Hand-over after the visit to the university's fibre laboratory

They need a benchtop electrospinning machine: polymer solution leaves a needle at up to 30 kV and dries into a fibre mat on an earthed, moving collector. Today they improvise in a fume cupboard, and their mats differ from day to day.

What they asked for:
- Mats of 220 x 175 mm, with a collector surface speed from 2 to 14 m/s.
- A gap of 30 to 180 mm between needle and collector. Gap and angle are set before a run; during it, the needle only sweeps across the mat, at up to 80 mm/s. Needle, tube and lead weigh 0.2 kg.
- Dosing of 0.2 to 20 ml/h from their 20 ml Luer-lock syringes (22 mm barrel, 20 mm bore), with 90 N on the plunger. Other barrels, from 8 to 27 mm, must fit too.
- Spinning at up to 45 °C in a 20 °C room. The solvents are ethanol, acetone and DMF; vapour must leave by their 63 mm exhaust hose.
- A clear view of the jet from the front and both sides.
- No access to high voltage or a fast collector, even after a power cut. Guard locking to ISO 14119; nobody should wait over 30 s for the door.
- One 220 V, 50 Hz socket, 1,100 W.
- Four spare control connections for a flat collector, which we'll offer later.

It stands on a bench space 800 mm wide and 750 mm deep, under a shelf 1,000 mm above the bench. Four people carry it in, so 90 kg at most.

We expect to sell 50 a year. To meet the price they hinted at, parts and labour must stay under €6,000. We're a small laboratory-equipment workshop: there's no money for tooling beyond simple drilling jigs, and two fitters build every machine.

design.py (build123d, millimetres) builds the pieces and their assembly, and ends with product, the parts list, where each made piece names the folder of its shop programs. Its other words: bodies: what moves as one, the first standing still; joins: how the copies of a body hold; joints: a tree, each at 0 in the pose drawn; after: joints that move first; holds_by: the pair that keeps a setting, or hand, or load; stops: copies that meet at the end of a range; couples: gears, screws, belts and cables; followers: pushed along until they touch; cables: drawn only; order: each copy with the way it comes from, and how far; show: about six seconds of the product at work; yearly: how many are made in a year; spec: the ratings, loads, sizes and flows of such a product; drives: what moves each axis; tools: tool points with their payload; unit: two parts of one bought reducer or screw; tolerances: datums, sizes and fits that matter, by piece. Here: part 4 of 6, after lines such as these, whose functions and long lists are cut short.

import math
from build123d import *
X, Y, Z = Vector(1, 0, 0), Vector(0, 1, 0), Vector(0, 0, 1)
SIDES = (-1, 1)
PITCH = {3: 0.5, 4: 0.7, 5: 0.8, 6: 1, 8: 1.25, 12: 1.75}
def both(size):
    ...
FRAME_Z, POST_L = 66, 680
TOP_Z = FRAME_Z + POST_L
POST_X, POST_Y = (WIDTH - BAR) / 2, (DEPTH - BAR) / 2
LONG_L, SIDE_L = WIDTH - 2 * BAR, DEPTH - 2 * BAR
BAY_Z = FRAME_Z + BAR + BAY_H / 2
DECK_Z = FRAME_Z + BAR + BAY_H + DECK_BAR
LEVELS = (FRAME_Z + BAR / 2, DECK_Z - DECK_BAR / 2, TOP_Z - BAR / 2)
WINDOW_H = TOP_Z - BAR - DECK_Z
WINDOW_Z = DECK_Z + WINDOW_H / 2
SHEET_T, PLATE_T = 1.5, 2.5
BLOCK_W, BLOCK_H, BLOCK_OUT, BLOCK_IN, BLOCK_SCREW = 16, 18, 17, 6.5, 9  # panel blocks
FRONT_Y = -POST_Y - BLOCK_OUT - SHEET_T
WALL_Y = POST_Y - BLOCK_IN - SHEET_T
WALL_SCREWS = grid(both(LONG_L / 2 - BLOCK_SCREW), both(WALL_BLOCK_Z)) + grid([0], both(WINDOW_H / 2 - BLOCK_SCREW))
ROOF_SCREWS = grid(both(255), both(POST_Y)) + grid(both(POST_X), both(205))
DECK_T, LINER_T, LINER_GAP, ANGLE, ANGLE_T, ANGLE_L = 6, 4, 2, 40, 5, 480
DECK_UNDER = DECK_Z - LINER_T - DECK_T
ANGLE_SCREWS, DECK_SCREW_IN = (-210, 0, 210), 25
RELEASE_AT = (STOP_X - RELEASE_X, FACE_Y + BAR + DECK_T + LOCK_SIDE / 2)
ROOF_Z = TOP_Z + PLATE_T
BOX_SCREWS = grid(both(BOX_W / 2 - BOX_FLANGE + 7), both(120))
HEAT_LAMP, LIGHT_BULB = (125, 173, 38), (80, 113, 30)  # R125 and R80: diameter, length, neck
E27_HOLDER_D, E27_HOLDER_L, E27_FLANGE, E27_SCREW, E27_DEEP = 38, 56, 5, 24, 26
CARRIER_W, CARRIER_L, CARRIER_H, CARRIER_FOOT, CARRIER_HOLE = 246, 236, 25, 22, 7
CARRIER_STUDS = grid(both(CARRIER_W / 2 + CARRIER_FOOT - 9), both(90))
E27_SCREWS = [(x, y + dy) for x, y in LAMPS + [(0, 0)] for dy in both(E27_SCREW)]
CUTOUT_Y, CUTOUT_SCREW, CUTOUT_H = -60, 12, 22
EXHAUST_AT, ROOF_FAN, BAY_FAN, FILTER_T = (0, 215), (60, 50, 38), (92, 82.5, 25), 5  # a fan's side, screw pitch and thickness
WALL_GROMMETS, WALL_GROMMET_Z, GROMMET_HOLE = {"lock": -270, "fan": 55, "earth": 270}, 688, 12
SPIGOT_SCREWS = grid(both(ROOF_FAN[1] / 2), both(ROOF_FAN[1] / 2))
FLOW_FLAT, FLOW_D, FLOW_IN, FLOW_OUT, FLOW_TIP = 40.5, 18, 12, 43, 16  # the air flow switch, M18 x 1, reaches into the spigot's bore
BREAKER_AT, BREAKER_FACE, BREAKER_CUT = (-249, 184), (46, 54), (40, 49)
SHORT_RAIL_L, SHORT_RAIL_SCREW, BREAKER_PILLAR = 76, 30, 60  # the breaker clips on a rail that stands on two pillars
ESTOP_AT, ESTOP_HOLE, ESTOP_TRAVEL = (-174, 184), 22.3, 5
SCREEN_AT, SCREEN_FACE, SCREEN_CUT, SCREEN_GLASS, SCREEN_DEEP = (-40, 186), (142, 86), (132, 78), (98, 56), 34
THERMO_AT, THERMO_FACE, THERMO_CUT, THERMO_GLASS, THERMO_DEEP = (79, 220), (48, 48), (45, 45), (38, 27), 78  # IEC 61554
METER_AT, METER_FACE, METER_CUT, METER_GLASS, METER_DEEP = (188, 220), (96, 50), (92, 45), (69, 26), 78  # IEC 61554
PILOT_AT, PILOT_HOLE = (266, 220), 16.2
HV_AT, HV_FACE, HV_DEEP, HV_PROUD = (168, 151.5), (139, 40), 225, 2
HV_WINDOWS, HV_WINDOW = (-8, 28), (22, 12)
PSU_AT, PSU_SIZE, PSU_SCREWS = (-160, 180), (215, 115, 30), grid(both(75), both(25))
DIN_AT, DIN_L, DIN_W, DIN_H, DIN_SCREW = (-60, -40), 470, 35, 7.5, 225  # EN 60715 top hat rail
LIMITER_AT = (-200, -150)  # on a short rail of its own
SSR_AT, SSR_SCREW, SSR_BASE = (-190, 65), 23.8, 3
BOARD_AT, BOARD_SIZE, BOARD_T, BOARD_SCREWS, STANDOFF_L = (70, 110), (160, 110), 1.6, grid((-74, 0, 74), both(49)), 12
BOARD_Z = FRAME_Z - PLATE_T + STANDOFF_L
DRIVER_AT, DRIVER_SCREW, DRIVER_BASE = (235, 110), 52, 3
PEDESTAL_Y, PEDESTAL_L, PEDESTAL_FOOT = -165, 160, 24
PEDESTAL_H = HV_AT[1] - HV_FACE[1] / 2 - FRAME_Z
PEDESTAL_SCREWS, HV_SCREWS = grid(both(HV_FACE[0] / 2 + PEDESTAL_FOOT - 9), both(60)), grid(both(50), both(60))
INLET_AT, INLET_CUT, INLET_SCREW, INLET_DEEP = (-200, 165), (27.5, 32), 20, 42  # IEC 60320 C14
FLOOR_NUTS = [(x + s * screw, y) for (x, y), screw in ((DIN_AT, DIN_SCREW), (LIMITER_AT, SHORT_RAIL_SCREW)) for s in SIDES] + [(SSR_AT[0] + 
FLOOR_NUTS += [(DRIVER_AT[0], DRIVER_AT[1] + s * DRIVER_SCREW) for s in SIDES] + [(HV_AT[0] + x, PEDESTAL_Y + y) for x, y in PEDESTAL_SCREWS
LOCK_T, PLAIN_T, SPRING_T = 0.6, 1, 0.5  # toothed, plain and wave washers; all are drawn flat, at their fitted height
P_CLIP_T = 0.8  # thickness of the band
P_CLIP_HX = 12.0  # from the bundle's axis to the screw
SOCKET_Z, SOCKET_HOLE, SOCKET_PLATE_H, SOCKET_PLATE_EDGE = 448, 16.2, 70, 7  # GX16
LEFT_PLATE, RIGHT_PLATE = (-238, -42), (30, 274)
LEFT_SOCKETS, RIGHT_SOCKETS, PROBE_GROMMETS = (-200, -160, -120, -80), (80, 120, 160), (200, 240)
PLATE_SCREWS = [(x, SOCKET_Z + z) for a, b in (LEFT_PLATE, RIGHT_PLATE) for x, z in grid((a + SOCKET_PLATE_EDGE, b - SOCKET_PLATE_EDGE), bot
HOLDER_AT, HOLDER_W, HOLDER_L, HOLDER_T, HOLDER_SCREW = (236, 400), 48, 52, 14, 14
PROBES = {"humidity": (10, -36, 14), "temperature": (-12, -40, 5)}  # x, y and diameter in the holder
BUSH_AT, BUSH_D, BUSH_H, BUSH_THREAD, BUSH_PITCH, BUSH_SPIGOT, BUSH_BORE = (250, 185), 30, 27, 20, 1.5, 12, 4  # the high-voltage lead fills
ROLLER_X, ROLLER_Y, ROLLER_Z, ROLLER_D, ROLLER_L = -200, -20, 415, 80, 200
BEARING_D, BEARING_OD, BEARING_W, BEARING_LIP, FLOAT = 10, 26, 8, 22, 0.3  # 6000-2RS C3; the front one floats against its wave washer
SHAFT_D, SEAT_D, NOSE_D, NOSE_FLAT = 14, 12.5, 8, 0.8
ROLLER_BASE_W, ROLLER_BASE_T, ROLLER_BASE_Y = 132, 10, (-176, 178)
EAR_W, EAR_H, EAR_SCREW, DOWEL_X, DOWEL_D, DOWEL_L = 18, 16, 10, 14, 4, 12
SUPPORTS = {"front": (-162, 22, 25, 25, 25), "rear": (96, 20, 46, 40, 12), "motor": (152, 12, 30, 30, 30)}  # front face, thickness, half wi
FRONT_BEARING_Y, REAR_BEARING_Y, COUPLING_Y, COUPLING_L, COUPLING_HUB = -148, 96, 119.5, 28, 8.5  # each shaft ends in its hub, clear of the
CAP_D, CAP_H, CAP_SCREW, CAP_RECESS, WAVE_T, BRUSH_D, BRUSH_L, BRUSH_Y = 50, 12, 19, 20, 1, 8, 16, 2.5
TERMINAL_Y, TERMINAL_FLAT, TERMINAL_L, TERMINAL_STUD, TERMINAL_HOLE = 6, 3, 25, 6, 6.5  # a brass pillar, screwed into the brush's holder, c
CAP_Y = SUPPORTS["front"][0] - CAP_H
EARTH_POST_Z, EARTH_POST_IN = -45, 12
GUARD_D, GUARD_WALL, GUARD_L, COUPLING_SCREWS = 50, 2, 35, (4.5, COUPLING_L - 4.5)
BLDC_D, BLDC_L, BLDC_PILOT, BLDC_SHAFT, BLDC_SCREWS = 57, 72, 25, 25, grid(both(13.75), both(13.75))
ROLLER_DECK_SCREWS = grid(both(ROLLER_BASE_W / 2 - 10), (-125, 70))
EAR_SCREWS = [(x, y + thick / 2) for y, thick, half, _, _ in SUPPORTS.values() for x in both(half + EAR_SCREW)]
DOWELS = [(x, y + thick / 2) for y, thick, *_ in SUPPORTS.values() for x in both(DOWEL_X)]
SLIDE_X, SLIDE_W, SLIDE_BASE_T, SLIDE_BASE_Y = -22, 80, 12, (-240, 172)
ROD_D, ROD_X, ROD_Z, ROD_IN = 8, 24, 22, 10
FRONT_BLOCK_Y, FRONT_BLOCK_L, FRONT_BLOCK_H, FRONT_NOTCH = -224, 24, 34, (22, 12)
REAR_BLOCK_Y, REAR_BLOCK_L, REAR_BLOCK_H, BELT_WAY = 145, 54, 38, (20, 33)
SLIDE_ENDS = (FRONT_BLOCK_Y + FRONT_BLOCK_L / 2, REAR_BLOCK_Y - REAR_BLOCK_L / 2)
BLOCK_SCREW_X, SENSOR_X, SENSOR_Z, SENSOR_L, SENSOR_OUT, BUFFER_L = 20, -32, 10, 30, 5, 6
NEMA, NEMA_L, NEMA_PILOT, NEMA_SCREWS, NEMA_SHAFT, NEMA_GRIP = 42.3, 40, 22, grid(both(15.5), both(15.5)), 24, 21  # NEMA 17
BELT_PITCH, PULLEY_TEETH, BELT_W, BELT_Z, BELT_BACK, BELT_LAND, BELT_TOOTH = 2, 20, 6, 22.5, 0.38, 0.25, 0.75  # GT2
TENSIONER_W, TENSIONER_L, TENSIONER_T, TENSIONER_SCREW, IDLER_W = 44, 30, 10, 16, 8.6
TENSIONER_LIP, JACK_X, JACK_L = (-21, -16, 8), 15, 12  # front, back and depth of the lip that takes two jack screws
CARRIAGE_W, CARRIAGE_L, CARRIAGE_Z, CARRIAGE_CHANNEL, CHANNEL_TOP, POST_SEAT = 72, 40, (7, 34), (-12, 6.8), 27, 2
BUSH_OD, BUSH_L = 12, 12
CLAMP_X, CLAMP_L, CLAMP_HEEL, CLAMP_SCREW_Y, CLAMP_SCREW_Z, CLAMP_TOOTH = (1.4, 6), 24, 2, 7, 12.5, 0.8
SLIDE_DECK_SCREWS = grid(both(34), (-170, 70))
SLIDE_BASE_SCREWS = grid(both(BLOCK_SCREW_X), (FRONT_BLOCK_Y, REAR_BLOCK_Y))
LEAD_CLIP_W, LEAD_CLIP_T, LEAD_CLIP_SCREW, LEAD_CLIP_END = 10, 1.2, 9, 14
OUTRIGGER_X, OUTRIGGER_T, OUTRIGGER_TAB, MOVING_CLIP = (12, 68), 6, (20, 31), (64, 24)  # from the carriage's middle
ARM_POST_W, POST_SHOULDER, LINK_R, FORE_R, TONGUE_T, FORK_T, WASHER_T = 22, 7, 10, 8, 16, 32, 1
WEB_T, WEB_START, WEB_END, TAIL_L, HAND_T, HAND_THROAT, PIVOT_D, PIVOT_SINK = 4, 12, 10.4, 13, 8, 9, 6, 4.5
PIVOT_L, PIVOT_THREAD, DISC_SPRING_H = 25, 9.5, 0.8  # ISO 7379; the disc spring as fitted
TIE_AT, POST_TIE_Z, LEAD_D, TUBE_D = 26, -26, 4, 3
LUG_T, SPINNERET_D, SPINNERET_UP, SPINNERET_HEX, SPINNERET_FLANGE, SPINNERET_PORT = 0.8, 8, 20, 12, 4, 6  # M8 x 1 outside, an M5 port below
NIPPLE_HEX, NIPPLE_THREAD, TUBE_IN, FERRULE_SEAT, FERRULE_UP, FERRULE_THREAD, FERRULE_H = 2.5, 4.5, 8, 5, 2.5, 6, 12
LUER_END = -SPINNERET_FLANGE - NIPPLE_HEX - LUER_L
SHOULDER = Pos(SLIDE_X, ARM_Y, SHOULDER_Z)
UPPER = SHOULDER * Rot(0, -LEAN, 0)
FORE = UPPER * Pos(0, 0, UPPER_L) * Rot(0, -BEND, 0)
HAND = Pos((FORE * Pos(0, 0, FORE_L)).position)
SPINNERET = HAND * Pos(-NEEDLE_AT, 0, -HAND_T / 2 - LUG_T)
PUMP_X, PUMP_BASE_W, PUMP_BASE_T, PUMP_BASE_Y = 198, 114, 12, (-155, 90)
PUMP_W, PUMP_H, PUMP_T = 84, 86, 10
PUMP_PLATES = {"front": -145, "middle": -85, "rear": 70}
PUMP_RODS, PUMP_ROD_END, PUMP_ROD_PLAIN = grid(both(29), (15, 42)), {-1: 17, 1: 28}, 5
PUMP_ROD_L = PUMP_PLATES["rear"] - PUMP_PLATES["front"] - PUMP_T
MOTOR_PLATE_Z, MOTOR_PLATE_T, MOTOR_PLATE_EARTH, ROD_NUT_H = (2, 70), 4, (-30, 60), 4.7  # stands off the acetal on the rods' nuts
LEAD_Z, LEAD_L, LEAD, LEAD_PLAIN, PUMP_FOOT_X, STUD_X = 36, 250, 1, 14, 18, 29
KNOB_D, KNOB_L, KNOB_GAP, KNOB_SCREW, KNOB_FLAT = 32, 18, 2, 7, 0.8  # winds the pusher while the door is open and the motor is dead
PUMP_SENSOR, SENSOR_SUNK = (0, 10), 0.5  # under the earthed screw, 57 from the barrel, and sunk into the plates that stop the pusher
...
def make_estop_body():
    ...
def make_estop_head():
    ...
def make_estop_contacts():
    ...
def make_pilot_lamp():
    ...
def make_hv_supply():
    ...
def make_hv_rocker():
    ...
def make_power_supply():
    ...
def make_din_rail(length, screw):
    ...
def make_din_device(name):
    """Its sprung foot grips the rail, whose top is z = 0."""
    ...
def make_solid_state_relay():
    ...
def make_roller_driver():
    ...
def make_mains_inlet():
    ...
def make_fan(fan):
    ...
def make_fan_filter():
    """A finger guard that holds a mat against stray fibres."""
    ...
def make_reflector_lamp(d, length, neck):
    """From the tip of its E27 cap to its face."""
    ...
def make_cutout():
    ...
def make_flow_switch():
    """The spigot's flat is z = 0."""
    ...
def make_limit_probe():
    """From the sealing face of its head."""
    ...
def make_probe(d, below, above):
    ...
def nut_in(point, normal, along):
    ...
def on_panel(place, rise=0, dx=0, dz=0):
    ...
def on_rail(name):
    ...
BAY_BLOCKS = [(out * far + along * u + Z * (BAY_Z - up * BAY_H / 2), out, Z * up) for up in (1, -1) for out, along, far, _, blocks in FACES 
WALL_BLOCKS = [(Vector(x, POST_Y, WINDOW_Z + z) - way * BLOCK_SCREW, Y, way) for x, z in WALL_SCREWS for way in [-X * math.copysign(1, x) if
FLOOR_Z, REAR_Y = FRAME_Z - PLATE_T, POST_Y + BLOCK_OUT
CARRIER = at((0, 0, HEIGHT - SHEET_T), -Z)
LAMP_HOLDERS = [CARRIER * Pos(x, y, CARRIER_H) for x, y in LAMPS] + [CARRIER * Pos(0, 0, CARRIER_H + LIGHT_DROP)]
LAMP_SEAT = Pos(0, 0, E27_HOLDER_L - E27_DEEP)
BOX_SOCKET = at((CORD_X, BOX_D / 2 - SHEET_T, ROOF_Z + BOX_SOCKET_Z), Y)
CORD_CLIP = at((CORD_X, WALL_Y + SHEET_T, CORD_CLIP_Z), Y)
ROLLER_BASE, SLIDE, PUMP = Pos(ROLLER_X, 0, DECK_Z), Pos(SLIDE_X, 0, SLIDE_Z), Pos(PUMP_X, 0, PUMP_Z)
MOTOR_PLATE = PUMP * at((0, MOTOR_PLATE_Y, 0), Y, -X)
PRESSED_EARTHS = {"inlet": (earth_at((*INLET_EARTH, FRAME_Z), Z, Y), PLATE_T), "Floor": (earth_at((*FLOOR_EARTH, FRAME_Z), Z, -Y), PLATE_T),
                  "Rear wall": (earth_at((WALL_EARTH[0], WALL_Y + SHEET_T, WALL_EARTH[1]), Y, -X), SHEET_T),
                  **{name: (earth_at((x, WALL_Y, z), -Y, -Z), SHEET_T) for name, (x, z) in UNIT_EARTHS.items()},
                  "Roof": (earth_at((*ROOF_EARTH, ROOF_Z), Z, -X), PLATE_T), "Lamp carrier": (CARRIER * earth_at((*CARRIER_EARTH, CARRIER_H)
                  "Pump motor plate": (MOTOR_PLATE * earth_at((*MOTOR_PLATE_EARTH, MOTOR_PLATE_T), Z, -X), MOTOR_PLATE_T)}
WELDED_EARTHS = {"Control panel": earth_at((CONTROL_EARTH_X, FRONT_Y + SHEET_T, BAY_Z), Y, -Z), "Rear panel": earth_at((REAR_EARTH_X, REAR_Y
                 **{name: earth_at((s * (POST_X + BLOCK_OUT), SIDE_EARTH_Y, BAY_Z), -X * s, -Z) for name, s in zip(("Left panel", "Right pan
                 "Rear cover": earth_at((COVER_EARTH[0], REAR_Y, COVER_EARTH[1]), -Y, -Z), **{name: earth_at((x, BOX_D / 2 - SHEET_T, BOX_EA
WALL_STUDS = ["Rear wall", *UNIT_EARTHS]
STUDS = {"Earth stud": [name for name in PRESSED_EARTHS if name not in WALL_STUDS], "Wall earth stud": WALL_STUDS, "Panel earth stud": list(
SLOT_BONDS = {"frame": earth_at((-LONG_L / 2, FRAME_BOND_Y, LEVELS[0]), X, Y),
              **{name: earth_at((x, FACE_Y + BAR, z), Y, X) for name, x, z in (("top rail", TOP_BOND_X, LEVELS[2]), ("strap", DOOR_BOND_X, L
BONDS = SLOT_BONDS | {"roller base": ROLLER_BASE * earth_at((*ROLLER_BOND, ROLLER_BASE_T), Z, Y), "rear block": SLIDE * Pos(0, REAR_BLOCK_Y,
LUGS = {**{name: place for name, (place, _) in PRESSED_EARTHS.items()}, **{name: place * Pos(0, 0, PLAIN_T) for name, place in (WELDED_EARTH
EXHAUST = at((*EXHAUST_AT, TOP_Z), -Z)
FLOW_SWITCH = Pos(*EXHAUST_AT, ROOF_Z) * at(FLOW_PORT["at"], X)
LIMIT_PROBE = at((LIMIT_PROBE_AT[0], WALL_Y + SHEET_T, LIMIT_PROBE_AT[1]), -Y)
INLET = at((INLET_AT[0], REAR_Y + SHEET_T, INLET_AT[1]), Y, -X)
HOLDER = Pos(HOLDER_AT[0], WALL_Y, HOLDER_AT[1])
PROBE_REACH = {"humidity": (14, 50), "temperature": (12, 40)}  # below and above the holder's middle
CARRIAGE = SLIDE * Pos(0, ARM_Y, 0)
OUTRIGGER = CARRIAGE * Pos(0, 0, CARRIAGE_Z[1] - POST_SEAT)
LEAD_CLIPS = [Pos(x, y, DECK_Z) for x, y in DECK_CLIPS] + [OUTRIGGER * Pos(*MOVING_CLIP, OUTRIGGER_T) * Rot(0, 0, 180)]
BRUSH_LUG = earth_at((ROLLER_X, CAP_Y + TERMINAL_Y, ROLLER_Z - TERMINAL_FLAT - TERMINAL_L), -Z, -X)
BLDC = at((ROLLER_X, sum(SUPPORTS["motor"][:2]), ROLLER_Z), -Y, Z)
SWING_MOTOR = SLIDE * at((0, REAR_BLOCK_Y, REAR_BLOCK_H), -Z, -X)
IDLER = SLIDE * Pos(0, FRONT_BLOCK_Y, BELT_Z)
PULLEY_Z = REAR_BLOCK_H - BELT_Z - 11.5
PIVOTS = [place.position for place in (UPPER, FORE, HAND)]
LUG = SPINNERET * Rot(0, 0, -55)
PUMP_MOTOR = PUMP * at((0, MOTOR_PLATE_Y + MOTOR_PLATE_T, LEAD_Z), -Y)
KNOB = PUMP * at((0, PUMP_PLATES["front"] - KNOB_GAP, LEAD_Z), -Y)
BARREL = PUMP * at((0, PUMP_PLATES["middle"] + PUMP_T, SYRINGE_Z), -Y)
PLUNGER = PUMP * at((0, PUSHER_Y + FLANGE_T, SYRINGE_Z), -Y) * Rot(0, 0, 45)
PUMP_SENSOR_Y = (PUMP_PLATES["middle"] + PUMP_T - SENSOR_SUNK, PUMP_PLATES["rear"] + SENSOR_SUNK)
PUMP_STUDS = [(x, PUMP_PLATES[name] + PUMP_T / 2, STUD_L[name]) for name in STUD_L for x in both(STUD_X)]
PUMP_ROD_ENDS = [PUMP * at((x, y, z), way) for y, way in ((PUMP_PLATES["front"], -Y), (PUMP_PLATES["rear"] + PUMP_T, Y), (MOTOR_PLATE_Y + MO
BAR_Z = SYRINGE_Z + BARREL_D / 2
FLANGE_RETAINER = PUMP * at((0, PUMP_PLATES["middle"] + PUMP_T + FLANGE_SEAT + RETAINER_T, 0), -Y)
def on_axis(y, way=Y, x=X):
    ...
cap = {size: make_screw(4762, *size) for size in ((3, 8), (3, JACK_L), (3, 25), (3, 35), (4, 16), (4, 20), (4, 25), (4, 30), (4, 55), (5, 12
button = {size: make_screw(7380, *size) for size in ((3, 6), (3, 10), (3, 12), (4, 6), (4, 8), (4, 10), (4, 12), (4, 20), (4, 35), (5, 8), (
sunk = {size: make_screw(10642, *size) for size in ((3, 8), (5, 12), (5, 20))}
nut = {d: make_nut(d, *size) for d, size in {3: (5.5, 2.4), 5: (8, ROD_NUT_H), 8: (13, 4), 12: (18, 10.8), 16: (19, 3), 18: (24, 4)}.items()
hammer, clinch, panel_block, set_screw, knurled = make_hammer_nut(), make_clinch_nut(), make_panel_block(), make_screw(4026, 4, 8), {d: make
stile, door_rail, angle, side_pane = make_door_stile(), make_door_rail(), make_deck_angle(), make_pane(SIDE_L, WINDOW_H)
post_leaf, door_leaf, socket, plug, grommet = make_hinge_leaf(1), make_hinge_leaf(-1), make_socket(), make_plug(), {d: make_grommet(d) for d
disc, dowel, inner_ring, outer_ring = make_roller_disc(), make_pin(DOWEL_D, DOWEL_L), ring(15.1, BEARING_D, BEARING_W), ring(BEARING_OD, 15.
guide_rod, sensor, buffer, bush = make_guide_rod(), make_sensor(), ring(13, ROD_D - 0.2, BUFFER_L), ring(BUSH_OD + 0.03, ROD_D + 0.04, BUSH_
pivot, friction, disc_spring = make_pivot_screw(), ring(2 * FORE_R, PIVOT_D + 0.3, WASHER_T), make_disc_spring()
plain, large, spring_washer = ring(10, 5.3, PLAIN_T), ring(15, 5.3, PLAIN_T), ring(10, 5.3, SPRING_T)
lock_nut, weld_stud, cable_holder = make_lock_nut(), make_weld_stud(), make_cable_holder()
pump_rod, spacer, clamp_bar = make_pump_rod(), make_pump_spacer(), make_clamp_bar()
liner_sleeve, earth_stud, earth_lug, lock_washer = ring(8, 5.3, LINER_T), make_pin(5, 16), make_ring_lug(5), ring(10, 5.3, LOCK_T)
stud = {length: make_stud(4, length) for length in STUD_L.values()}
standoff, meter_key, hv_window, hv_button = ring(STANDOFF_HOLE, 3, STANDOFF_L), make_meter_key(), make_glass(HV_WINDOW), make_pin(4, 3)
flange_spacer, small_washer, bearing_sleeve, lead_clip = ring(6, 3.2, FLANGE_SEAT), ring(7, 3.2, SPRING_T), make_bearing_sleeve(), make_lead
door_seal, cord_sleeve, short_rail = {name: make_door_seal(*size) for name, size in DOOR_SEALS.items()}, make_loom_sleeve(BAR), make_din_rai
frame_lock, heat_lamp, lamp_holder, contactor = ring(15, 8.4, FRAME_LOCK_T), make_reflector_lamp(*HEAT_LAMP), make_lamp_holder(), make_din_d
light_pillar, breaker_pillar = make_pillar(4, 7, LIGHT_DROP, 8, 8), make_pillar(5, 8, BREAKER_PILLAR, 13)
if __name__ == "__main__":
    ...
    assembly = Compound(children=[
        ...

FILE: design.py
        *[at((x, y, FLOOR_Z), -Z) * clinch for x, y in FLOOR_NUTS],  # Floor clinch nut
        *[Pos(x, y, FRAME_Z + 1) * button[4, 6] for x, y in FLOOR_NUTS[:4]],  # Rail screw
        *[Pos(x, y, FRAME_Z + t) * button[4, 8] for (x, y), t in zip(FLOOR_NUTS[4:], [SSR_BASE] * 2 + [DRIVER_BASE] * 2)],  # Bay screw
        *[Pos(x, y, FRAME_Z + SHEET_T) * button[4, 6] for x, y in FLOOR_NUTS[8:]],  # Pedestal screw
        Pos(*PSU_AT, FRAME_Z) * make_power_supply(),  # Power supply-1
        *[at((PSU_AT[0] + x, PSU_AT[1] + y, FLOOR_Z), -Z) * button[4, 6] for x, y in PSU_SCREWS],  # Power supply screw
        Pos(*DIN_AT, FRAME_Z) * make_din_rail(DIN_L, DIN_SCREW),  # Mounting rail-1
        on_rail("mains") * make_din_device("mains"),  # Mains terminals-1
        on_rail("roof") * make_din_device("roof"),  # Roof terminals-1
        on_rail("light") * make_din_device("light"),  # Light relay-1
        *[on_rail(name) * contactor for name in ("contactor", "backup")],  # Contactor
        on_rail("safety") * make_din_device("safety"),  # Safety relay-1
        on_rail("earth") * make_din_device("earth"),  # Earth terminals-1
        on_rail("signal") * make_din_device("signal"),  # Option terminals-1
        on_rail("brake") * make_din_device("brake"),  # Braking relay-1
        on_rail("resistor") * make_din_device("resistor"),  # Braking resistor-1
        Pos(*LIMITER_AT, FRAME_Z) * short_rail,  # Limiter rail-1
        on_rail("limiter") * make_din_device("limiter"),  # Temperature limiter-1
        Pos(*SSR_AT, FRAME_Z) * make_solid_state_relay(),  # Heater relay-1
        Pos(*DRIVER_AT, FRAME_Z) * make_roller_driver(),  # Roller driver-1

        *[place * Pos(0, 0, -t) * earth_stud for place, t in map(PRESSED_EARTHS.get, STUDS["Earth stud"])],  # Earth stud
        *[place * Pos(0, 0, -t) * earth_stud for place, t in map(PRESSED_EARTHS.get, WALL_STUDS)],  # Wall earth stud
        *[place * weld_stud for place in WELDED_EARTHS.values()],  # Panel earth stud
        *[place * nut_in((0, 0, 0), Z, Y) * hammer for place in SLOT_BONDS.values()],  # Bonding nut
        *[place * large for place in BONDS.values()],  # Bonding washer
        *[place * at((0, 0, LUG_T), -Z, Y) * earth_lug for place in LUGS.values()],  # Earth lug
        *[place * Pos(0, 0, LUG_T) * lock_washer for place in LUGS.values()],  # Earth lock washer
        *[place * Pos(0, 0, LUG_T + LOCK_T) * nut[5] for name, place in LUGS.items() if name not in BONDS],  # Earth nut
        *[LUGS[name] * Pos(0, 0, LUG_T + LOCK_T) * button[5, 12] for name in BONDS],  # Bonding screw
        *[Pos(BOARD_AT[0] + x, BOARD_AT[1] + y, FLOOR_Z) * standoff for x, y in BOARD_SCREWS],  # Standoff
        Pos(*BOARD_AT, BOARD_Z) * make_controller_board(),  # Controller board-1
        *[Pos(BOARD_AT[0] + x, BOARD_AT[1] + y, BOARD_Z + BOARD_T) * button[3, 6] for x, y in BOARD_SCREWS],  # Board screw
        Pos(HV_AT[0], PEDESTAL_Y, FRAME_Z) * make_supply_pedestal(),  # Supply pedestal-1
        on_panel(HV_AT) * make_hv_supply(),  # High-voltage supply-1
        *[on_panel(HV_AT, HV_PROUD - 1.5, x, 1 + HV_WINDOW[1] / 2) * hv_window for x in HV_WINDOWS],  # High-voltage readout
        on_panel(HV_AT, HV_PROUD, -56, -3) * make_hv_rocker(),  # High-voltage rocker-1
        *[on_panel(HV_AT, HV_PROUD, x, -11) * hv_button for x in (-14, 1, 15, 30)],  # High-voltage key
        *[at((HV_AT[0] + x, PEDESTAL_Y + y, FRAME_Z + PEDESTAL_H - SHEET_T), -Z) * button[4, 8] for x, y in HV_SCREWS],  # High-voltage supply screw

        at((0, FRONT_Y + SHEET_T, BAY_Z), -Y) * make_control_panel(),  # Control panel-1
        at((0, REAR_Y + SHEET_T, BAY_Z), -Y) * make_rear_panel(),  # Rear panel-1
        at((-POST_X - BLOCK_OUT, 0, BAY_Z), -X, -Y) * make_left_panel(),  # Left panel-1
        at((POST_X + BLOCK_OUT, 0, BAY_Z), X, Y) * make_right_panel(),  # Right panel-1
        at((0, REAR_Y + SHEET_T, WINDOW_Z), -Y) * make_rear_cover(),  # Rear cover-1
        *[at(point + up * BLOCK_SCREW + out * (BLOCK_OUT + SHEET_T), out) * button[5, 12] for point, out, up in BAY_BLOCKS + WALL_BLOCKS],  # Panel screw
        on_panel(BREAKER_AT) * make_breaker_bezel(),  # Breaker bezel-1
        on_panel(BREAKER_AT) * make_breaker(),  # Breaker-1
        on_panel(BREAKER_AT) * make_breaker_toggle(),  # Breaker toggle-1
        *[at((BREAKER_AT[0] + x, FRONT_Y + SHEET_T, BREAKER_AT[1]), Y) * weld_stud for x in both(SHORT_RAIL_SCREW)],  # Breaker stud
        *[at((BREAKER_AT[0] + x, FRONT_Y + SHEET_T + PLAIN_T, BREAKER_AT[1]), Y) * breaker_pillar for x in both(SHORT_RAIL_SCREW)],  # Breaker pillar
        on_panel(BREAKER_AT, BREAKER_RAIL_Z) * short_rail,  # Breaker rail-1
        *[at((BREAKER_AT[0] + x, FRONT_Y - BREAKER_RAIL_Z, BREAKER_AT[1]), Y) * button[5, 8] for x in both(SHORT_RAIL_SCREW)],  # Breaker rail screw
        on_panel(ESTOP_AT) * ring(60, ESTOP_HOLE, 1),  # Stop button disc-1
        on_panel(ESTOP_AT) * make_estop_body(),  # Stop button body-1
        on_panel(ESTOP_AT) * make_estop_head(),  # Stop button head-1
        on_panel(ESTOP_AT, -SHEET_T - 6) * ring(29, 22, 6),  # Stop button nut-1
        on_panel(ESTOP_AT) * make_estop_contacts(),  # Stop button contacts-1
        on_panel(SCREEN_AT) * make_screen_case(),  # Touchscreen-1
        on_panel(SCREEN_AT, 3) * make_glass(SCREEN_GLASS),  # Touchscreen glass-1
        on_panel(SCREEN_AT, -SHEET_T) * make_instrument_clip(SCREEN_CUT),  # Touchscreen clip-1
        on_panel(THERMO_AT) * make_thermo_case(),  # Temperature controller-1
        on_panel(THERMO_AT, 5, 0, 6) * make_glass(THERMO_GLASS),  # Temperature readout-1
        on_panel(THERMO_AT, -SHEET_T) * make_instrument_clip(THERMO_CUT),  # Temperature controller clip-1
        on_panel(METER_AT) * make_meter_case(),  # Humidity meter-1
        on_panel(METER_AT, 7, 0, 5) * make_glass(METER_GLASS),  # Humidity readout-1
        *[on_panel(METER_AT, 9, x, -15) * meter_key for x in (-28.5, -9.5, 9.5, 28.5)],  # Humidity meter key
        on_panel(METER_AT, -SHEET_T) * make_instrument_clip(METER_CUT),  # Humidity meter clip-1
        on_panel(PILOT_AT) * make_pilot_lamp(),  # Warning lamp-1
        on_panel(PILOT_AT, -SHEET_T - 3) * nut[16],  # Warning lamp nut-1
        INLET * make_mains_inlet(),  # Mains inlet-1
        *[INLET * Pos(x, 0, 2.9) * sunk[3, 8] for x in both(INLET_SCREW)],  # Inlet screw
        *[INLET * at((x, 0, -SHEET_T), -Z, Y) * nut[3] for x in both(INLET_SCREW)],  # Inlet nut
        at((0, REAR_Y, BAY_Z), -Y) * make_fan(BAY_FAN),  # Bay fan-1
        *[at((x, REAR_Y + SHEET_T, BAY_Z + z), Y) * button[4, 35] for x, z in fan_screws(BAY_FAN)],  # Bay fan screw
        *[at((x, REAR_Y - BAY_FAN[2], BAY_Z + z), -Y) * lock_nut for x, z in fan_screws(BAY_FAN)],  # Bay fan nut

        *[at((s * LONG_L / 2, 0, DECK_UNDER), -Y * s, -X * s) * angle for s in SIDES],  # Deck angle
        *[at((s * (LONG_L / 2 - ANGLE_T), y, LEVELS[1]), -X * s) * button[5, 12] for s in SIDES for y in ANGLE_SCREWS],  # Angle screw
        *[nut_in((s * LONG_L / 2, y, LEVELS[1]), -X * s, Y) * hammer for s in SIDES for y in ANGLE_SCREWS],  # Angle nut
        Pos(0, 0, DECK_UNDER) * make_deck(),  # Deck-1
        *[Pos(x, y, DECK_UNDER + DECK_T - 0.1) * sunk[5, 12] for x, y in DECK_SCREWS],  # Deck screw
        Pos(0, 0, DECK_UNDER) * make_seal(LONG_L, SIDE_L, 3, DECK_T),  # Deck seal-1
        Pos(0, 0, DECK_Z - LINER_T) * make_deck_liner(),  # Deck liner-1
        *[Pos(x, y, DECK_Z - LINER_T) * liner_sleeve for x, y in UNIT_SCREWS],  # Liner sleeve
        *[ROLLER_BASE * Pos(x, y, ROLLER_BASE_T) * spring_washer for x, y in ROLLER_DECK_SCREWS],  # Roller unit spring washer
        *[ROLLER_BASE * Pos(x, y, ROLLER_BASE_T + SPRING_T) * cap[5, 20] for x, y in ROLLER_DECK_SCREWS],  # Roller unit screw
        *[place * Pos(x, y, 0) * plain for place, screws in ((SLIDE, SLIDE_DECK_SCREWS), (PUMP, PUMP_DECK_SCREWS)) for x, y in screws],  # Unit washer
        *[place * Pos(x, y, PLAIN_T) * cap[5, 25] for place, screws in ((SLIDE, SLIDE_DECK_SCREWS), (PUMP, PUMP_DECK_SCREWS)) for x, y in screws],  # Unit screw
        Pos(*BUSH_AT, DECK_Z) * make_lead_bush(),  # Lead bush-1
        *[place * lead_clip for place in LEAD_CLIPS],  # Lead clip
        *[place * Pos(LEAD_CLIP_SCREW, 0, 2 * LEAD_CLIP_T) * button[4, 12] for place in LEAD_CLIPS],  # Lead clip screw
        at((0, WALL_Y + SHEET_T, WINDOW_Z), -Y) * make_rear_wall(),  # Rear wall-1
        *[at((x, WALL_Y, WINDOW_Z + z), -Y) * button[5, 8] for x, z in WALL_SCREWS],  # Wall screw
        at((0, WALL_Y + SHEET_T, WINDOW_Z), -Y) * make_seal(LONG_L, WINDOW_H, 1.5, SHEET_T),  # Wall seal-1
        at((sum(LEFT_PLATE) / 2, WALL_Y, SOCKET_Z), -Y) * make_left_socket_plate(),  # Left socket plate-1
        at((sum(RIGHT_PLATE) / 2, WALL_Y, SOCKET_Z), -Y) * make_right_socket_plate(),  # Right socket plate-1
        *[at((x, WALL_Y + SHEET_T, z), Y) * clinch for x, z in PLATE_SCREWS],  # Wall clinch nut
        *[at((x, WALL_Y - SHEET_T, z), -Y) * button[4, 6] for x, z in PLATE_SCREWS],  # Socket plate screw
        *[at((x, WALL_Y, SOCKET_Z), -Y) * socket for x in LEFT_SOCKETS + RIGHT_SOCKETS],  # Socket
        *[at((x, WALL_Y - SHEET_T, SOCKET_Z), -Y) * nut[16] for x in LEFT_SOCKETS + RIGHT_SOCKETS],  # Socket nut
        *[at((x, WALL_Y, SOCKET_Z), -Y) * plug for x in RIGHT_SOCKETS],  # Plug
        *[at((x, WALL_Y, SOCKET_Z), -Y) * grommet[3] for x in PROBE_GROMMETS],  # Probe grommet
        *[at((WALL_GROMMETS[name], WALL_Y + SHEET_T, WALL_GROMMET_Z), -Y) * grommet[4] for name in ("fan", "earth")],  # Wall grommet
        at((WALL_GROMMETS["lock"], WALL_Y + SHEET_T, WALL_GROMMET_Z), -Y) * grommet[5],  # Lock grommet-1
        LIMIT_PROBE * make_limit_probe(),  # Limiter probe-1
        LIMIT_PROBE * Pos(0, 0, SHEET_T) * nut[8],  # Limiter probe nut-1
        CORD_CLIP * Pos(P_CLIP_HX, 0, -SHEET_T) * earth_stud,  # Cord clip stud-1
        CORD_CLIP * make_p_clip_band(),  # Cord clip band-1
        CORD_CLIP * make_p_clip_liner(),  # Cord clip liner-1
        CORD_CLIP * Pos(P_CLIP_HX, 0, 2 * P_CLIP_T + 0.2) * nut[5],  # Cord clip nut-1
        HOLDER * make_probe_holder(),  # Probe holder-1
        *[HOLDER * at((x, SHEET_T, 0), Y) * button[4, 12] for x in both(HOLDER_SCREW)],  # Probe holder screw
        HOLDER * Pos(*PROBES["humidity"][:2], 0) * make_probe(PROBES["humidity"][2], *PROBE_REACH["humidity"]),  # Humidity probe-1
        HOLDER * Pos(*PROBES["temperature"][:2], 0) * make_probe(PROBES["temperature"][2], *PROBE_REACH["temperature"]),  # Temperature probe-1
        *[HOLDER * at((x, y - d / 2 - 8, 0), -Y) * set_screw for x, y, d in PROBES.values()],  # Probe set screw

        Pos(0, 0, TOP_Z) * make_roof(),  # Roof-1
        *[Pos(x, y, ROOF_Z) * button[5, 12] for x, y in ROOF_SCREWS],  # Roof screw
        *[nut_in((x, y, TOP_Z), Z, X if abs(y) == POST_Y else Y) * hammer for x, y in ROOF_SCREWS],  # Roof nut
        at((*RELEASE_AT, ROOF_Z), -Z) * make_grommet(0, PLATE_T),  # Release plug-1
        Pos(0, 0, ROOF_Z) * make_roof_box(),  # Roof box-1
        *[Pos(x, y, ROOF_Z + SHEET_T) * clinch for x, y in BOX_SCREWS],  # Box clinch nut
        *[at((x, y, TOP_Z), -Z) * button[4, 6] for x, y in BOX_SCREWS],  # Box screw
        BOX_SOCKET * socket,  # Box socket-1
        BOX_SOCKET * Pos(0, 0, SHEET_T) * nut[16],  # Box socket nut-1
        BOX_SOCKET * plug,  # Box plug-1
        *[CARRIER * Pos(x, y, 0) * weld_stud for x, y in CARRIER_STUDS],  # Carrier stud
        CARRIER * make_lamp_carrier(),  # Lamp carrier-1
        *[CARRIER * Pos(x, y, SHEET_T) * plain for x, y in CARRIER_STUDS],  # Carrier washer
        *[CARRIER * Pos(x, y, SHEET_T + PLAIN_T) * nut[5] for x, y in CARRIER_STUDS],  # Carrier nut
        *[CARRIER * at((x, y, CARRIER_H - SHEET_T), -Z) * clinch for x, y in E27_SCREWS],  # Carrier clinch nut
        *[CARRIER * Pos(0, y, CARRIER_H) * light_pillar for y in both(E27_SCREW)],  # Light pillar
        *[place * lamp_holder for place in LAMP_HOLDERS],  # Lamp holder
        *[place * Pos(0, y, E27_FLANGE) * button[4, 10] for place in LAMP_HOLDERS for y in both(E27_SCREW)],  # Lamp screw
        *[place * LAMP_SEAT * heat_lamp for place in LAMP_HOLDERS[:-1]],  # Heat lamp
        LAMP_HOLDERS[-1] * LAMP_SEAT * make_reflector_lamp(*LIGHT_BULB),  # Chamber lamp-1
        CARRIER * Pos(0, CUTOUT_Y, CARRIER_H) * make_cutout(),  # Thermal cut-out-1
        *[CARRIER * Pos(x, CUTOUT_Y, CARRIER_H + 1) * button[3, 6] for x in both(CUTOUT_SCREW)],  # Cut-out screw
        *[CARRIER * at((x, CUTOUT_Y, CARRIER_H - SHEET_T), -Z) * nut[3] for x in both(CUTOUT_SCREW)],  # Cut-out nut
        Pos(*EXHAUST_AT, ROOF_Z) * make_exhaust_spigot(),  # Exhaust spigot-1
        FLOW_SWITCH * make_flow_switch(),  # Air flow switch-1
        FLOW_SWITCH * nut[FLOW_D],  # Air flow switch nut-1
        EXHAUST * make_fan(ROOF_FAN),  # Roof fan-1
        EXHAUST * Pos(0, 0, ROOF_FAN[2]) * make_fan_filter(),  # Fan filter-1
        *[EXHAUST * Pos(x, y, ROOF_FAN[2] + FILTER_T) * cap[4, 55] for x, y in SPIGOT_SCREWS],  # Roof fan screw

        ROLLER_BASE * make_roller_base(),  # Roller base-1
        *[ROLLER_BASE * Pos(x, y, ROLLER_BASE_T - DOWEL_L / 2) * dowel for x, y in DOWELS],  # Support dowel
        Pos(ROLLER_X, SUPPORTS["front"][0], ROLLER_Z) * make_front_support(),  # Front support-1
        Pos(ROLLER_X, SUPPORTS["rear"][0], ROLLER_Z) * make_rear_support(),  # Rear support-1
        Pos(ROLLER_X, SUPPORTS["motor"][0], ROLLER_Z) * make_motor_bracket(),  # Motor bracket-1
        *[ROLLER_BASE * Pos(x, y, ROLLER_BASE_T + EAR_H) * plain for x, y in EAR_SCREWS],  # Support washer
        *[ROLLER_BASE * Pos(x, y, ROLLER_BASE_T + EAR_H + PLAIN_T) * spring_washer for x, y in EAR_SCREWS],  # Support spring washer
        *[ROLLER_BASE * Pos(x, y, ROLLER_BASE_T + EAR_H + PLAIN_T + SPRING_T) * cap[5, 25] for x, y in EAR_SCREWS],  # Support screw
        on_axis(0, Y, -X) * make_roller_shaft(),  # Roller shaft-1
        on_axis(ROLLER_Y) * make_roller_tube(),  # Roller tube-1
        *[on_axis(ROLLER_Y + s * ROLLER_L / 2, Y * s) * disc for s in SIDES],  # Roller disc
        *[on_axis(y, way) * bearing_sleeve for y, way in ((FRONT_BEARING_Y + BEARING_W, -Y), (REAR_BEARING_Y, Y))],  # Bearing sleeve
        *[on_axis(sum(SUPPORTS["rear"][:2])) * Pos(x, 0, 0) * small_washer for x in both(CAP_SCREW)],  # Sleeve washer
        *[on_axis(sum(SUPPORTS["rear"][:2])) * Pos(x, 0, SPRING_T) * cap[3, 25] for x in both(CAP_SCREW)],  # Sleeve screw
        *[on_axis(y) * inner_ring for y in (FRONT_BEARING_Y, REAR_BEARING_Y)],  # Bearing inner ring
        *[on_axis(y) * outer_ring for y in (FRONT_BEARING_Y, REAR_BEARING_Y)],  # Bearing outer ring
        on_axis(FRONT_BEARING_Y - WAVE_T) * ring(25.5, 21, WAVE_T),  # Bearing wave washer-1
        on_axis(CAP_Y) * make_brush_cap(),  # Brush cap-1
        on_axis(CAP_Y + BRUSH_Y) * make_earth_brush(),  # Earth brush-1
        BRUSH_LUG * Pos(0, 0, -TERMINAL_L) * make_pillar(3, 5, TERMINAL_L, 8, TERMINAL_STUD),  # Brush terminal-1
        BRUSH_LUG * at((0, 0, LUG_T), -Z, Y) * make_ring_lug(3, 1.5, 4, 15),  # Brush lug-1
        BRUSH_LUG * Pos(0, 0, LUG_T) * ring(6, 3.2, SPRING_T),  # Brush lock washer-1
        BRUSH_LUG * Pos(0, 0, LUG_T + SPRING_T) * button[3, 6],  # Brush lug screw-1
        *[on_axis(CAP_Y) * at((x, 0, 4), -Z) * cap[3, 35] for x in both(CAP_SCREW)],  # Cap screw
        at((ROLLER_X, SUPPORTS["front"][0], ROLLER_Z + EARTH_POST_Z), -Y) * make_earth_post(),  # Earth post-1
        on_axis(COUPLING_Y, Y, Z) * make_coupling(),  # Coupling-1
        *[Pos(ROLLER_X, COUPLING_Y + y, ROLLER_Z + NOSE_D / 2 - NOSE_FLAT + 8) * set_screw for y in COUPLING_SCREWS],  # Coupling set screw
        on_axis(SUPPORTS["motor"][0], -Y, Z) * make_coupling_guard(),  # Coupling guard-1
        BLDC * make_roller_motor(),  # Roller motor-1
        BLDC * make_motor_shaft(NOSE_D - 0.02, BLDC_L - 11, BLDC_SHAFT, NOSE_FLAT - 0.01),  # Roller motor shaft-1
        *[BLDC * Pos(x, y, SUPPORTS["motor"][1]) * cap[4, 20] for x, y in BLDC_SCREWS],  # Roller motor screw

        Pos(SLIDE_X, 0, DECK_Z) * make_slide_base(),  # Slide base-1
        SLIDE * Pos(0, FRONT_BLOCK_Y, 0) * make_front_block(),  # Front block-1
        SLIDE * Pos(0, REAR_BLOCK_Y, 0) * make_rear_block(),  # Rear block-1
        *[SLIDE * at((x, y, -SLIDE_BASE_T), -Z) * sunk[5, 20] for x, y in SLIDE_BASE_SCREWS],  # Block screw
        *[SLIDE * at((x, SLIDE_ENDS[0] - ROD_IN, ROD_Z), Y) * guide_rod for x in both(ROD_X)],  # Guide rod
        *[SLIDE * at((x, FRONT_BLOCK_Y - FRONT_BLOCK_L / 2, ROD_Z), -Y) * cap[4, 25] for x in both(ROD_X)],  # Guide rod screw
        *[SLIDE * at((x, y, ROD_Z), way) * buffer for y, way in zip(SLIDE_ENDS, (Y, -Y)) for x in both(ROD_X)],  # Buffer
        *[SLIDE * at((SENSOR_X, y + way.Y * SENSOR_OUT, SENSOR_Z), way) * sensor for y, way in zip(SLIDE_ENDS, (Y, -Y))],  # Swing home switch
        *[SLIDE * at((SENSOR_X, y, SENSOR_Z), way) * nut[8] for y, way in zip(SLIDE_ENDS, (Y, -Y))],  # Swing switch nut
        SWING_MOTOR * make_stepper_case(5),  # Swing motor-1
        SWING_MOTOR * make_motor_shaft(4.98, NEMA_L - 6, NEMA_SHAFT, 0.49),  # Swing motor shaft-1
        *[SWING_MOTOR * Pos(x, y, NEMA_GRIP) * cap[3, 25] for x, y in NEMA_SCREWS],  # Swing motor screw
        SWING_MOTOR * Pos(0, 0, PULLEY_Z) * make_pulley(),  # Pulley-1
        SWING_MOTOR * at((7, 0, PULLEY_Z + 3.5), X) * make_screw(4026, 3, 5),  # Pulley set screw-1
        SLIDE * Pos(0, REAR_BLOCK_Y, BELT_Z) * make_belt(),  # Timing belt-1
        SLIDE * Pos(0, FRONT_BLOCK_Y, FRONT_BLOCK_H) * make_tensioner(),  # Tensioner-1

        *[SLIDE * Pos(x, FRONT_BLOCK_Y, FRONT_BLOCK_H + TENSIONER_T) * cap[4, 16] for x in both(TENSIONER_SCREW)],  # Tensioner screw
        *[SLIDE * at((x, FRONT_BLOCK_Y - FRONT_BLOCK_L / 2 - JACK_L, FRONT_BLOCK_H - TENSIONER_LIP[2] / 2), -Y) * cap[3, JACK_L] for x in both(JACK_X)],  # Jack screw
        IDLER * make_idler_wheel(),  # Idler wheel-1
        IDLER * Pos(0, 0, -IDLER_W / 2) * ring(8, 5.05, IDLER_W),  # Idler hub-1
        IDLER * Pos(0, 0, IDLER_W / 2) * ring(7.8, 5.2, FRONT_BLOCK_H - BELT_Z - IDLER_W / 2),  # Idler spacer-1
        IDLER * at((0, 0, -IDLER_W / 2), -Z) * button[5, 25],  # Idler screw-1
        CARRIAGE * make_carriage(),  # Carriage-1
        *[CARRIAGE * at((x, s * CARRIAGE_L / 2, ROD_Z), -Y * s) * bush for s in SIDES for x in both(ROD_X)],  # Carriage bush
        CARRIAGE * make_belt_clamp(),  # Belt clamp-1
        *[CARRIAGE * at((CARRIAGE_W / 2, y, CLAMP_SCREW_Z), X) * cap[3, 35] for y in both(CLAMP_SCREW_Y)],  # Belt clamp screw
        OUTRIGGER * make_outrigger(),  # Outrigger-1
        OUTRIGGER * Pos(ROD_X, 0, OUTRIGGER_T) * button[4, 10],  # Outrigger screw-1

        SHOULDER * make_arm_post(),  # Arm post-1
        CARRIAGE * at((0, 0, CHANNEL_TOP), -Z) * sunk[5, 20],  # Arm post screw-1
        UPPER * make_upper_arm(),  # Upper arm-1
        FORE * make_forearm(),  # Forearm-1
        HAND * make_hand(),  # Hand-1
        *[at(point + Y * (PIVOT_SINK - FORK_T / 2), -Y) * pivot for point in PIVOTS],  # Pivot screw
        *[at(point + Y * s * TONGUE_T / 2, Y * s) * friction for point in PIVOTS for s in SIDES],  # Friction washer
        *[at(point + Y * FORK_T / 2, Y) * large for point in PIVOTS],  # Pivot washer
        *[at(point + Y * (FORK_T / 2 + PLAIN_T), Y) * disc_spring for point in PIVOTS],  # Pivot disc spring
        *[at(point + Y * (FORK_T / 2 + PLAIN_T + DISC_SPRING_H), Y) * knurled[5] for point in PIVOTS],  # Pivot nut
        FORE * Pos(0, 0, TIE_AT) * make_cable_tie(FORE_R, LEAD_D, 12),  # Forearm cable tie-1
        SHOULDER * Pos(0, 0, POST_TIE_Z) * make_cable_tie(ARM_POST_W / 2, LEAD_D + TUBE_D + 1, 4),  # Post cable tie-1
        SPINNERET * make_spinneret_body(),  # Spinneret body-1
        LUG * make_ring_lug(SPINNERET_D),  # Lead lug-1
        SPINNERET * Pos(0, 0, LUG_T + HAND_T) * nut[8],  # Spinneret nut-1
        SPINNERET * Pos(0, 0, SPINNERET_UP) * make_ferrule(),  # Ferrule-1
        SPINNERET * Pos(0, 0, SPINNERET_UP - FERRULE_THREAD) * make_ferrule_nut(),  # Ferrule nut-1
        SPINNERET * Pos(0, 0, -SPINNERET_FLANGE) * make_luer_nipple(),  # Luer nipple-1
        SPINNERET * Pos(0, 0, LUER_END) * make_needle(),  # Needle-1

        Pos(PUMP_X, 0, DECK_Z) * make_pump_base(),  # Pump base-1
        PUMP * at((0, PUMP_PLATES["front"] + PUMP_T, 0), -Y) * make_pump_front_plate(),  # Pump front plate-1
        PUMP * at((0, PUMP_PLATES["middle"] + PUMP_T, 0), -Y) * make_pump_middle_plate(),  # Pump middle plate-1
        PUMP * at((0, PUMP_PLATES["rear"] + PUMP_T, 0), -Y) * make_pump_rear_plate(),  # Pump rear plate-1
        *[PUMP * at((x, y, -PUMP_BASE_T), -Z) * button[4, 20] for x, y in PUMP_BASE_SCREWS],  # Pump base screw
        *[PUMP * at((x, PUMP_PLATES["rear"] - PUMP_ROD_L / 2, z), Y) * pump_rod for x, z in PUMP_RODS],  # Pump rod
        *[place * plain for place in PUMP_ROD_ENDS],  # Pump rod washer
        *[place * Pos(0, 0, PLAIN_T) * nut[5] for place in PUMP_ROD_ENDS],  # Pump rod nut
        *[PUMP * at((x, PUMP_PLATES["middle"], z), -Y) * spacer for x, z in PUMP_RODS],  # Pump spacer
        PUMP * at((0, PUMP_PLATES["middle"], LEAD_Z), Y) * ring(BUSH_OD + 0.03, ROD_D + 0.1, PUMP_T),  # Lead screw bush-1
        MOTOR_PLATE * make_pump_motor_plate(),  # Pump motor plate-1
        PUMP_MOTOR * make_stepper_case(ROD_D),  # Pump motor-1
        PUMP_MOTOR * make_lead_screw(),  # Pump lead screw-1
        KNOB * make_knob(),  # Feed knob-1
        KNOB * at((ROD_D / 2 - KNOB_FLAT + 8, 0, KNOB_SCREW), X) * set_screw,  # Knob set screw-1
        *[PUMP_MOTOR * Pos(x, y, MOTOR_PLATE_T) * cap[3, 8] for x, y in NEMA_SCREWS],  # Pump motor screw
        *[PUMP * at((PUMP_SENSOR[0], y, PUMP_SENSOR[1]), way) * sensor for y, way in zip(PUMP_SENSOR_Y, (Y, -Y))],  # Pump home switch
        *[PUMP * at((PUMP_SENSOR[0], y, PUMP_SENSOR[1]), way) * nut[8] for y, way in ((PUMP_PLATES["middle"], -Y), (PUMP_PLATES["rear"] + PUMP_T, Y))],  # Pump switch nut
        PUMP * Pos(0, PUSHER_Y, 0) * make_pusher(),  # Pusher-1
        *[PUMP * at((x, PUSHER_Y + y, z), way) * bush for y, way in zip(GUIDE_Y, (Y, -Y)) for x, z in PUMP_RODS if z > PUSHER_Z[0]],  # Pusher bush
        PUMP * at((PUMP_SENSOR[0], PUSHER_Y + GUIDE_Y[0], PUMP_SENSOR[1]), Y) * make_pin(TARGET_D, GUIDE_L),  # Switch target pin-1
        PUMP * at((0, PUSHER_Y + PUSHER_T, LEAD_Z), Y) * make_lead_nut(),  # Pump lead nut-1
        *[PUMP * at((x, PUSHER_Y + PUSHER_T + 3.5, LEAD_Z), Y) * button[3, 10] for x in both(NUT_SCREW)],  # Lead nut screw
        PUMP * at((0, PUSHER_Y, 0), -Y) * make_plunger_retainer(),  # Plunger retainer-1
        *[PUMP * at((x, PUSHER_Y - RETAINER_T, SYRINGE_Z), -Y) * button[3, 10] for x in both(RETAINER_SCREW)],  # Retainer screw
        FLANGE_RETAINER * make_flange_retainer(),  # Flange retainer-1
        *[FLANGE_RETAINER * Pos(x, y, RETAINER_T) * flange_spacer for x, y in FLANGE_SCREWS],  # Flange spacer
        *[FLANGE_RETAINER * at((x, y, 0), -Z) * button[3, 12] for x, y in FLANGE_SCREWS],  # Flange retainer screw
        BARREL * make_syringe_barrel(),  # Syringe barrel-1
        PLUNGER * make_plunger(),  # Syringe plunger-1
        PLUNGER * Pos(0, 0, PLUNGER_L - PISTON_L) * make_piston(),  # Syringe piston-1
        BARREL * Pos(0, 0, BARREL_L + 3) * make_luer_adapter(),  # Luer adapter-1
        *[PUMP * Pos(x, y, PUMP_H - STUD_IN + length) * stud[length] for x, y, length in PUMP_STUDS[:2]],  # Long clamp stud
        *[PUMP * Pos(x, y, PUMP_H - STUD_IN + length) * stud[length] for x, y, length in PUMP_STUDS[2:]],  # Short clamp stud
        *[PUMP * at((0, PUMP_PLATES[name] + PUMP_T, BAR_Z), -Y) * clamp_bar for name in STUD_L],  # Clamp bar
        *[PUMP * Pos(x, y, BAR_Z + BAR_NOSE + BAR_T) * knurled[4] for x, y, _ in PUMP_STUDS],  # Clamp nut
    ])


# ================================================================ pieces
def made(name, material, finish, **more):
    return {name: {"folder": name.lower().replace(" ", "_").replace("-", "_"), "material": material, "finish": finish, **more}}


def bought(names, what, finish=None, material=None, grams=None, threads=None, **more):
    entry = {"bought": what, "finish": finish, "material": material, "grams": grams, "threads": threads, **more}
    return {name: {key: value for key, value in entry.items() if value is not None} for name in names.split(", ")}


def thread(male, d, start, end, pitch=None):
    return {"male": male, "d": d, "pitch": pitch or PITCH[d], "from": list(start), "to": list(end)}


def axial(male, d, low, high, pitch=None, places=((0, 0),)):
    return [thread(male, d, (x, y, low), (x, y, high), pitch) for x, y in places]


PROFILE, ALUMINIUM, STEEL, STAINLESS, ACETAL = "aluminium 6063-T6", "aluminium 6061-T6", "steel DC01", "stainless steel 304", "acetal (POM)"
BLUE, ANODISED, WHITE, BLACK = "#74a9d2 paint", "aluminium", "white plastic", "black plastic"
STRIP_NAMES = ["Post strip", "Long strip", "Side strip", "Door strip", "Strip under keeper", "Strip over keeper", "Strip under hinges", "Strip between hinges", "Strip over hinges", "Stile end strip", "Strip under latch", "Strip over latch"]
GASKET_NAMES = ["Side gasket long", "Side gasket short", "Door gasket long", "Door gasket short"]
HV_UNIT, BREAKER_UNIT = "high-voltage supply 0 to 30 kV 1 mA 30 W, 230 V, with interlock and bleeder", "two-pole circuit breaker C10, 230 V 10 A, with rail clip"
ESTOP_UNIT, SCREEN_UNIT = "emergency stop switch LAY37, mushroom 40, hole 22, twist release, 2 NC, 10 A", "touchscreen 4.3 inch, 24 V 3 W, RS-485"
THERMO_UNIT, METER_UNIT = "digital temperature controller 48 x 48, 230 V 5 W, 12 V output for SSR", "digital humidity meter 96 x 48, 230 V 3 W"
BLDC_UNIT, SWING_UNIT = "brushless motor 57 x 72, 24 V 100 W, 4000 rpm, 0.24 N m, with Hall sensors", "stepper motor 42 x 40 (NEMA 17), 1.5 A, 0.42 N m, D shaft 5 x 24, with socket"
FEED_UNIT, SYRINGE_UNIT = "lead screw stepper motor 17 x 40, 0.9 degrees, 0.36 N m, Tr8 x 1, 250 long, plain end with flat", "syringe 20 ml, Luer lock"
FOOT_UNIT, HINGE_UNIT, IDLER_UNIT = "levelling foot M12 x 35, base 48, 450 kg", "zinc hinge 48 x 72 for profile 40, 40 kg a pair", "idler pulley GT2, 20 teeth size, 6 mm belt, with ball bearings, bore 5"
LOCK_UNIT = "tongue safety switch with guard locking, ISO 14119, locked by spring, released by solenoid 24 V 5 W, 2 channels, holds 1000 N, with auxiliary release"
DETENT_UNIT, CLIP_UNIT = "ball plunger 6 x 7, smooth, to press in, stroke 1.5, 7 to 13 N", "P-clip 7 mm, band 12 wide, rubber-lined steel, M5"
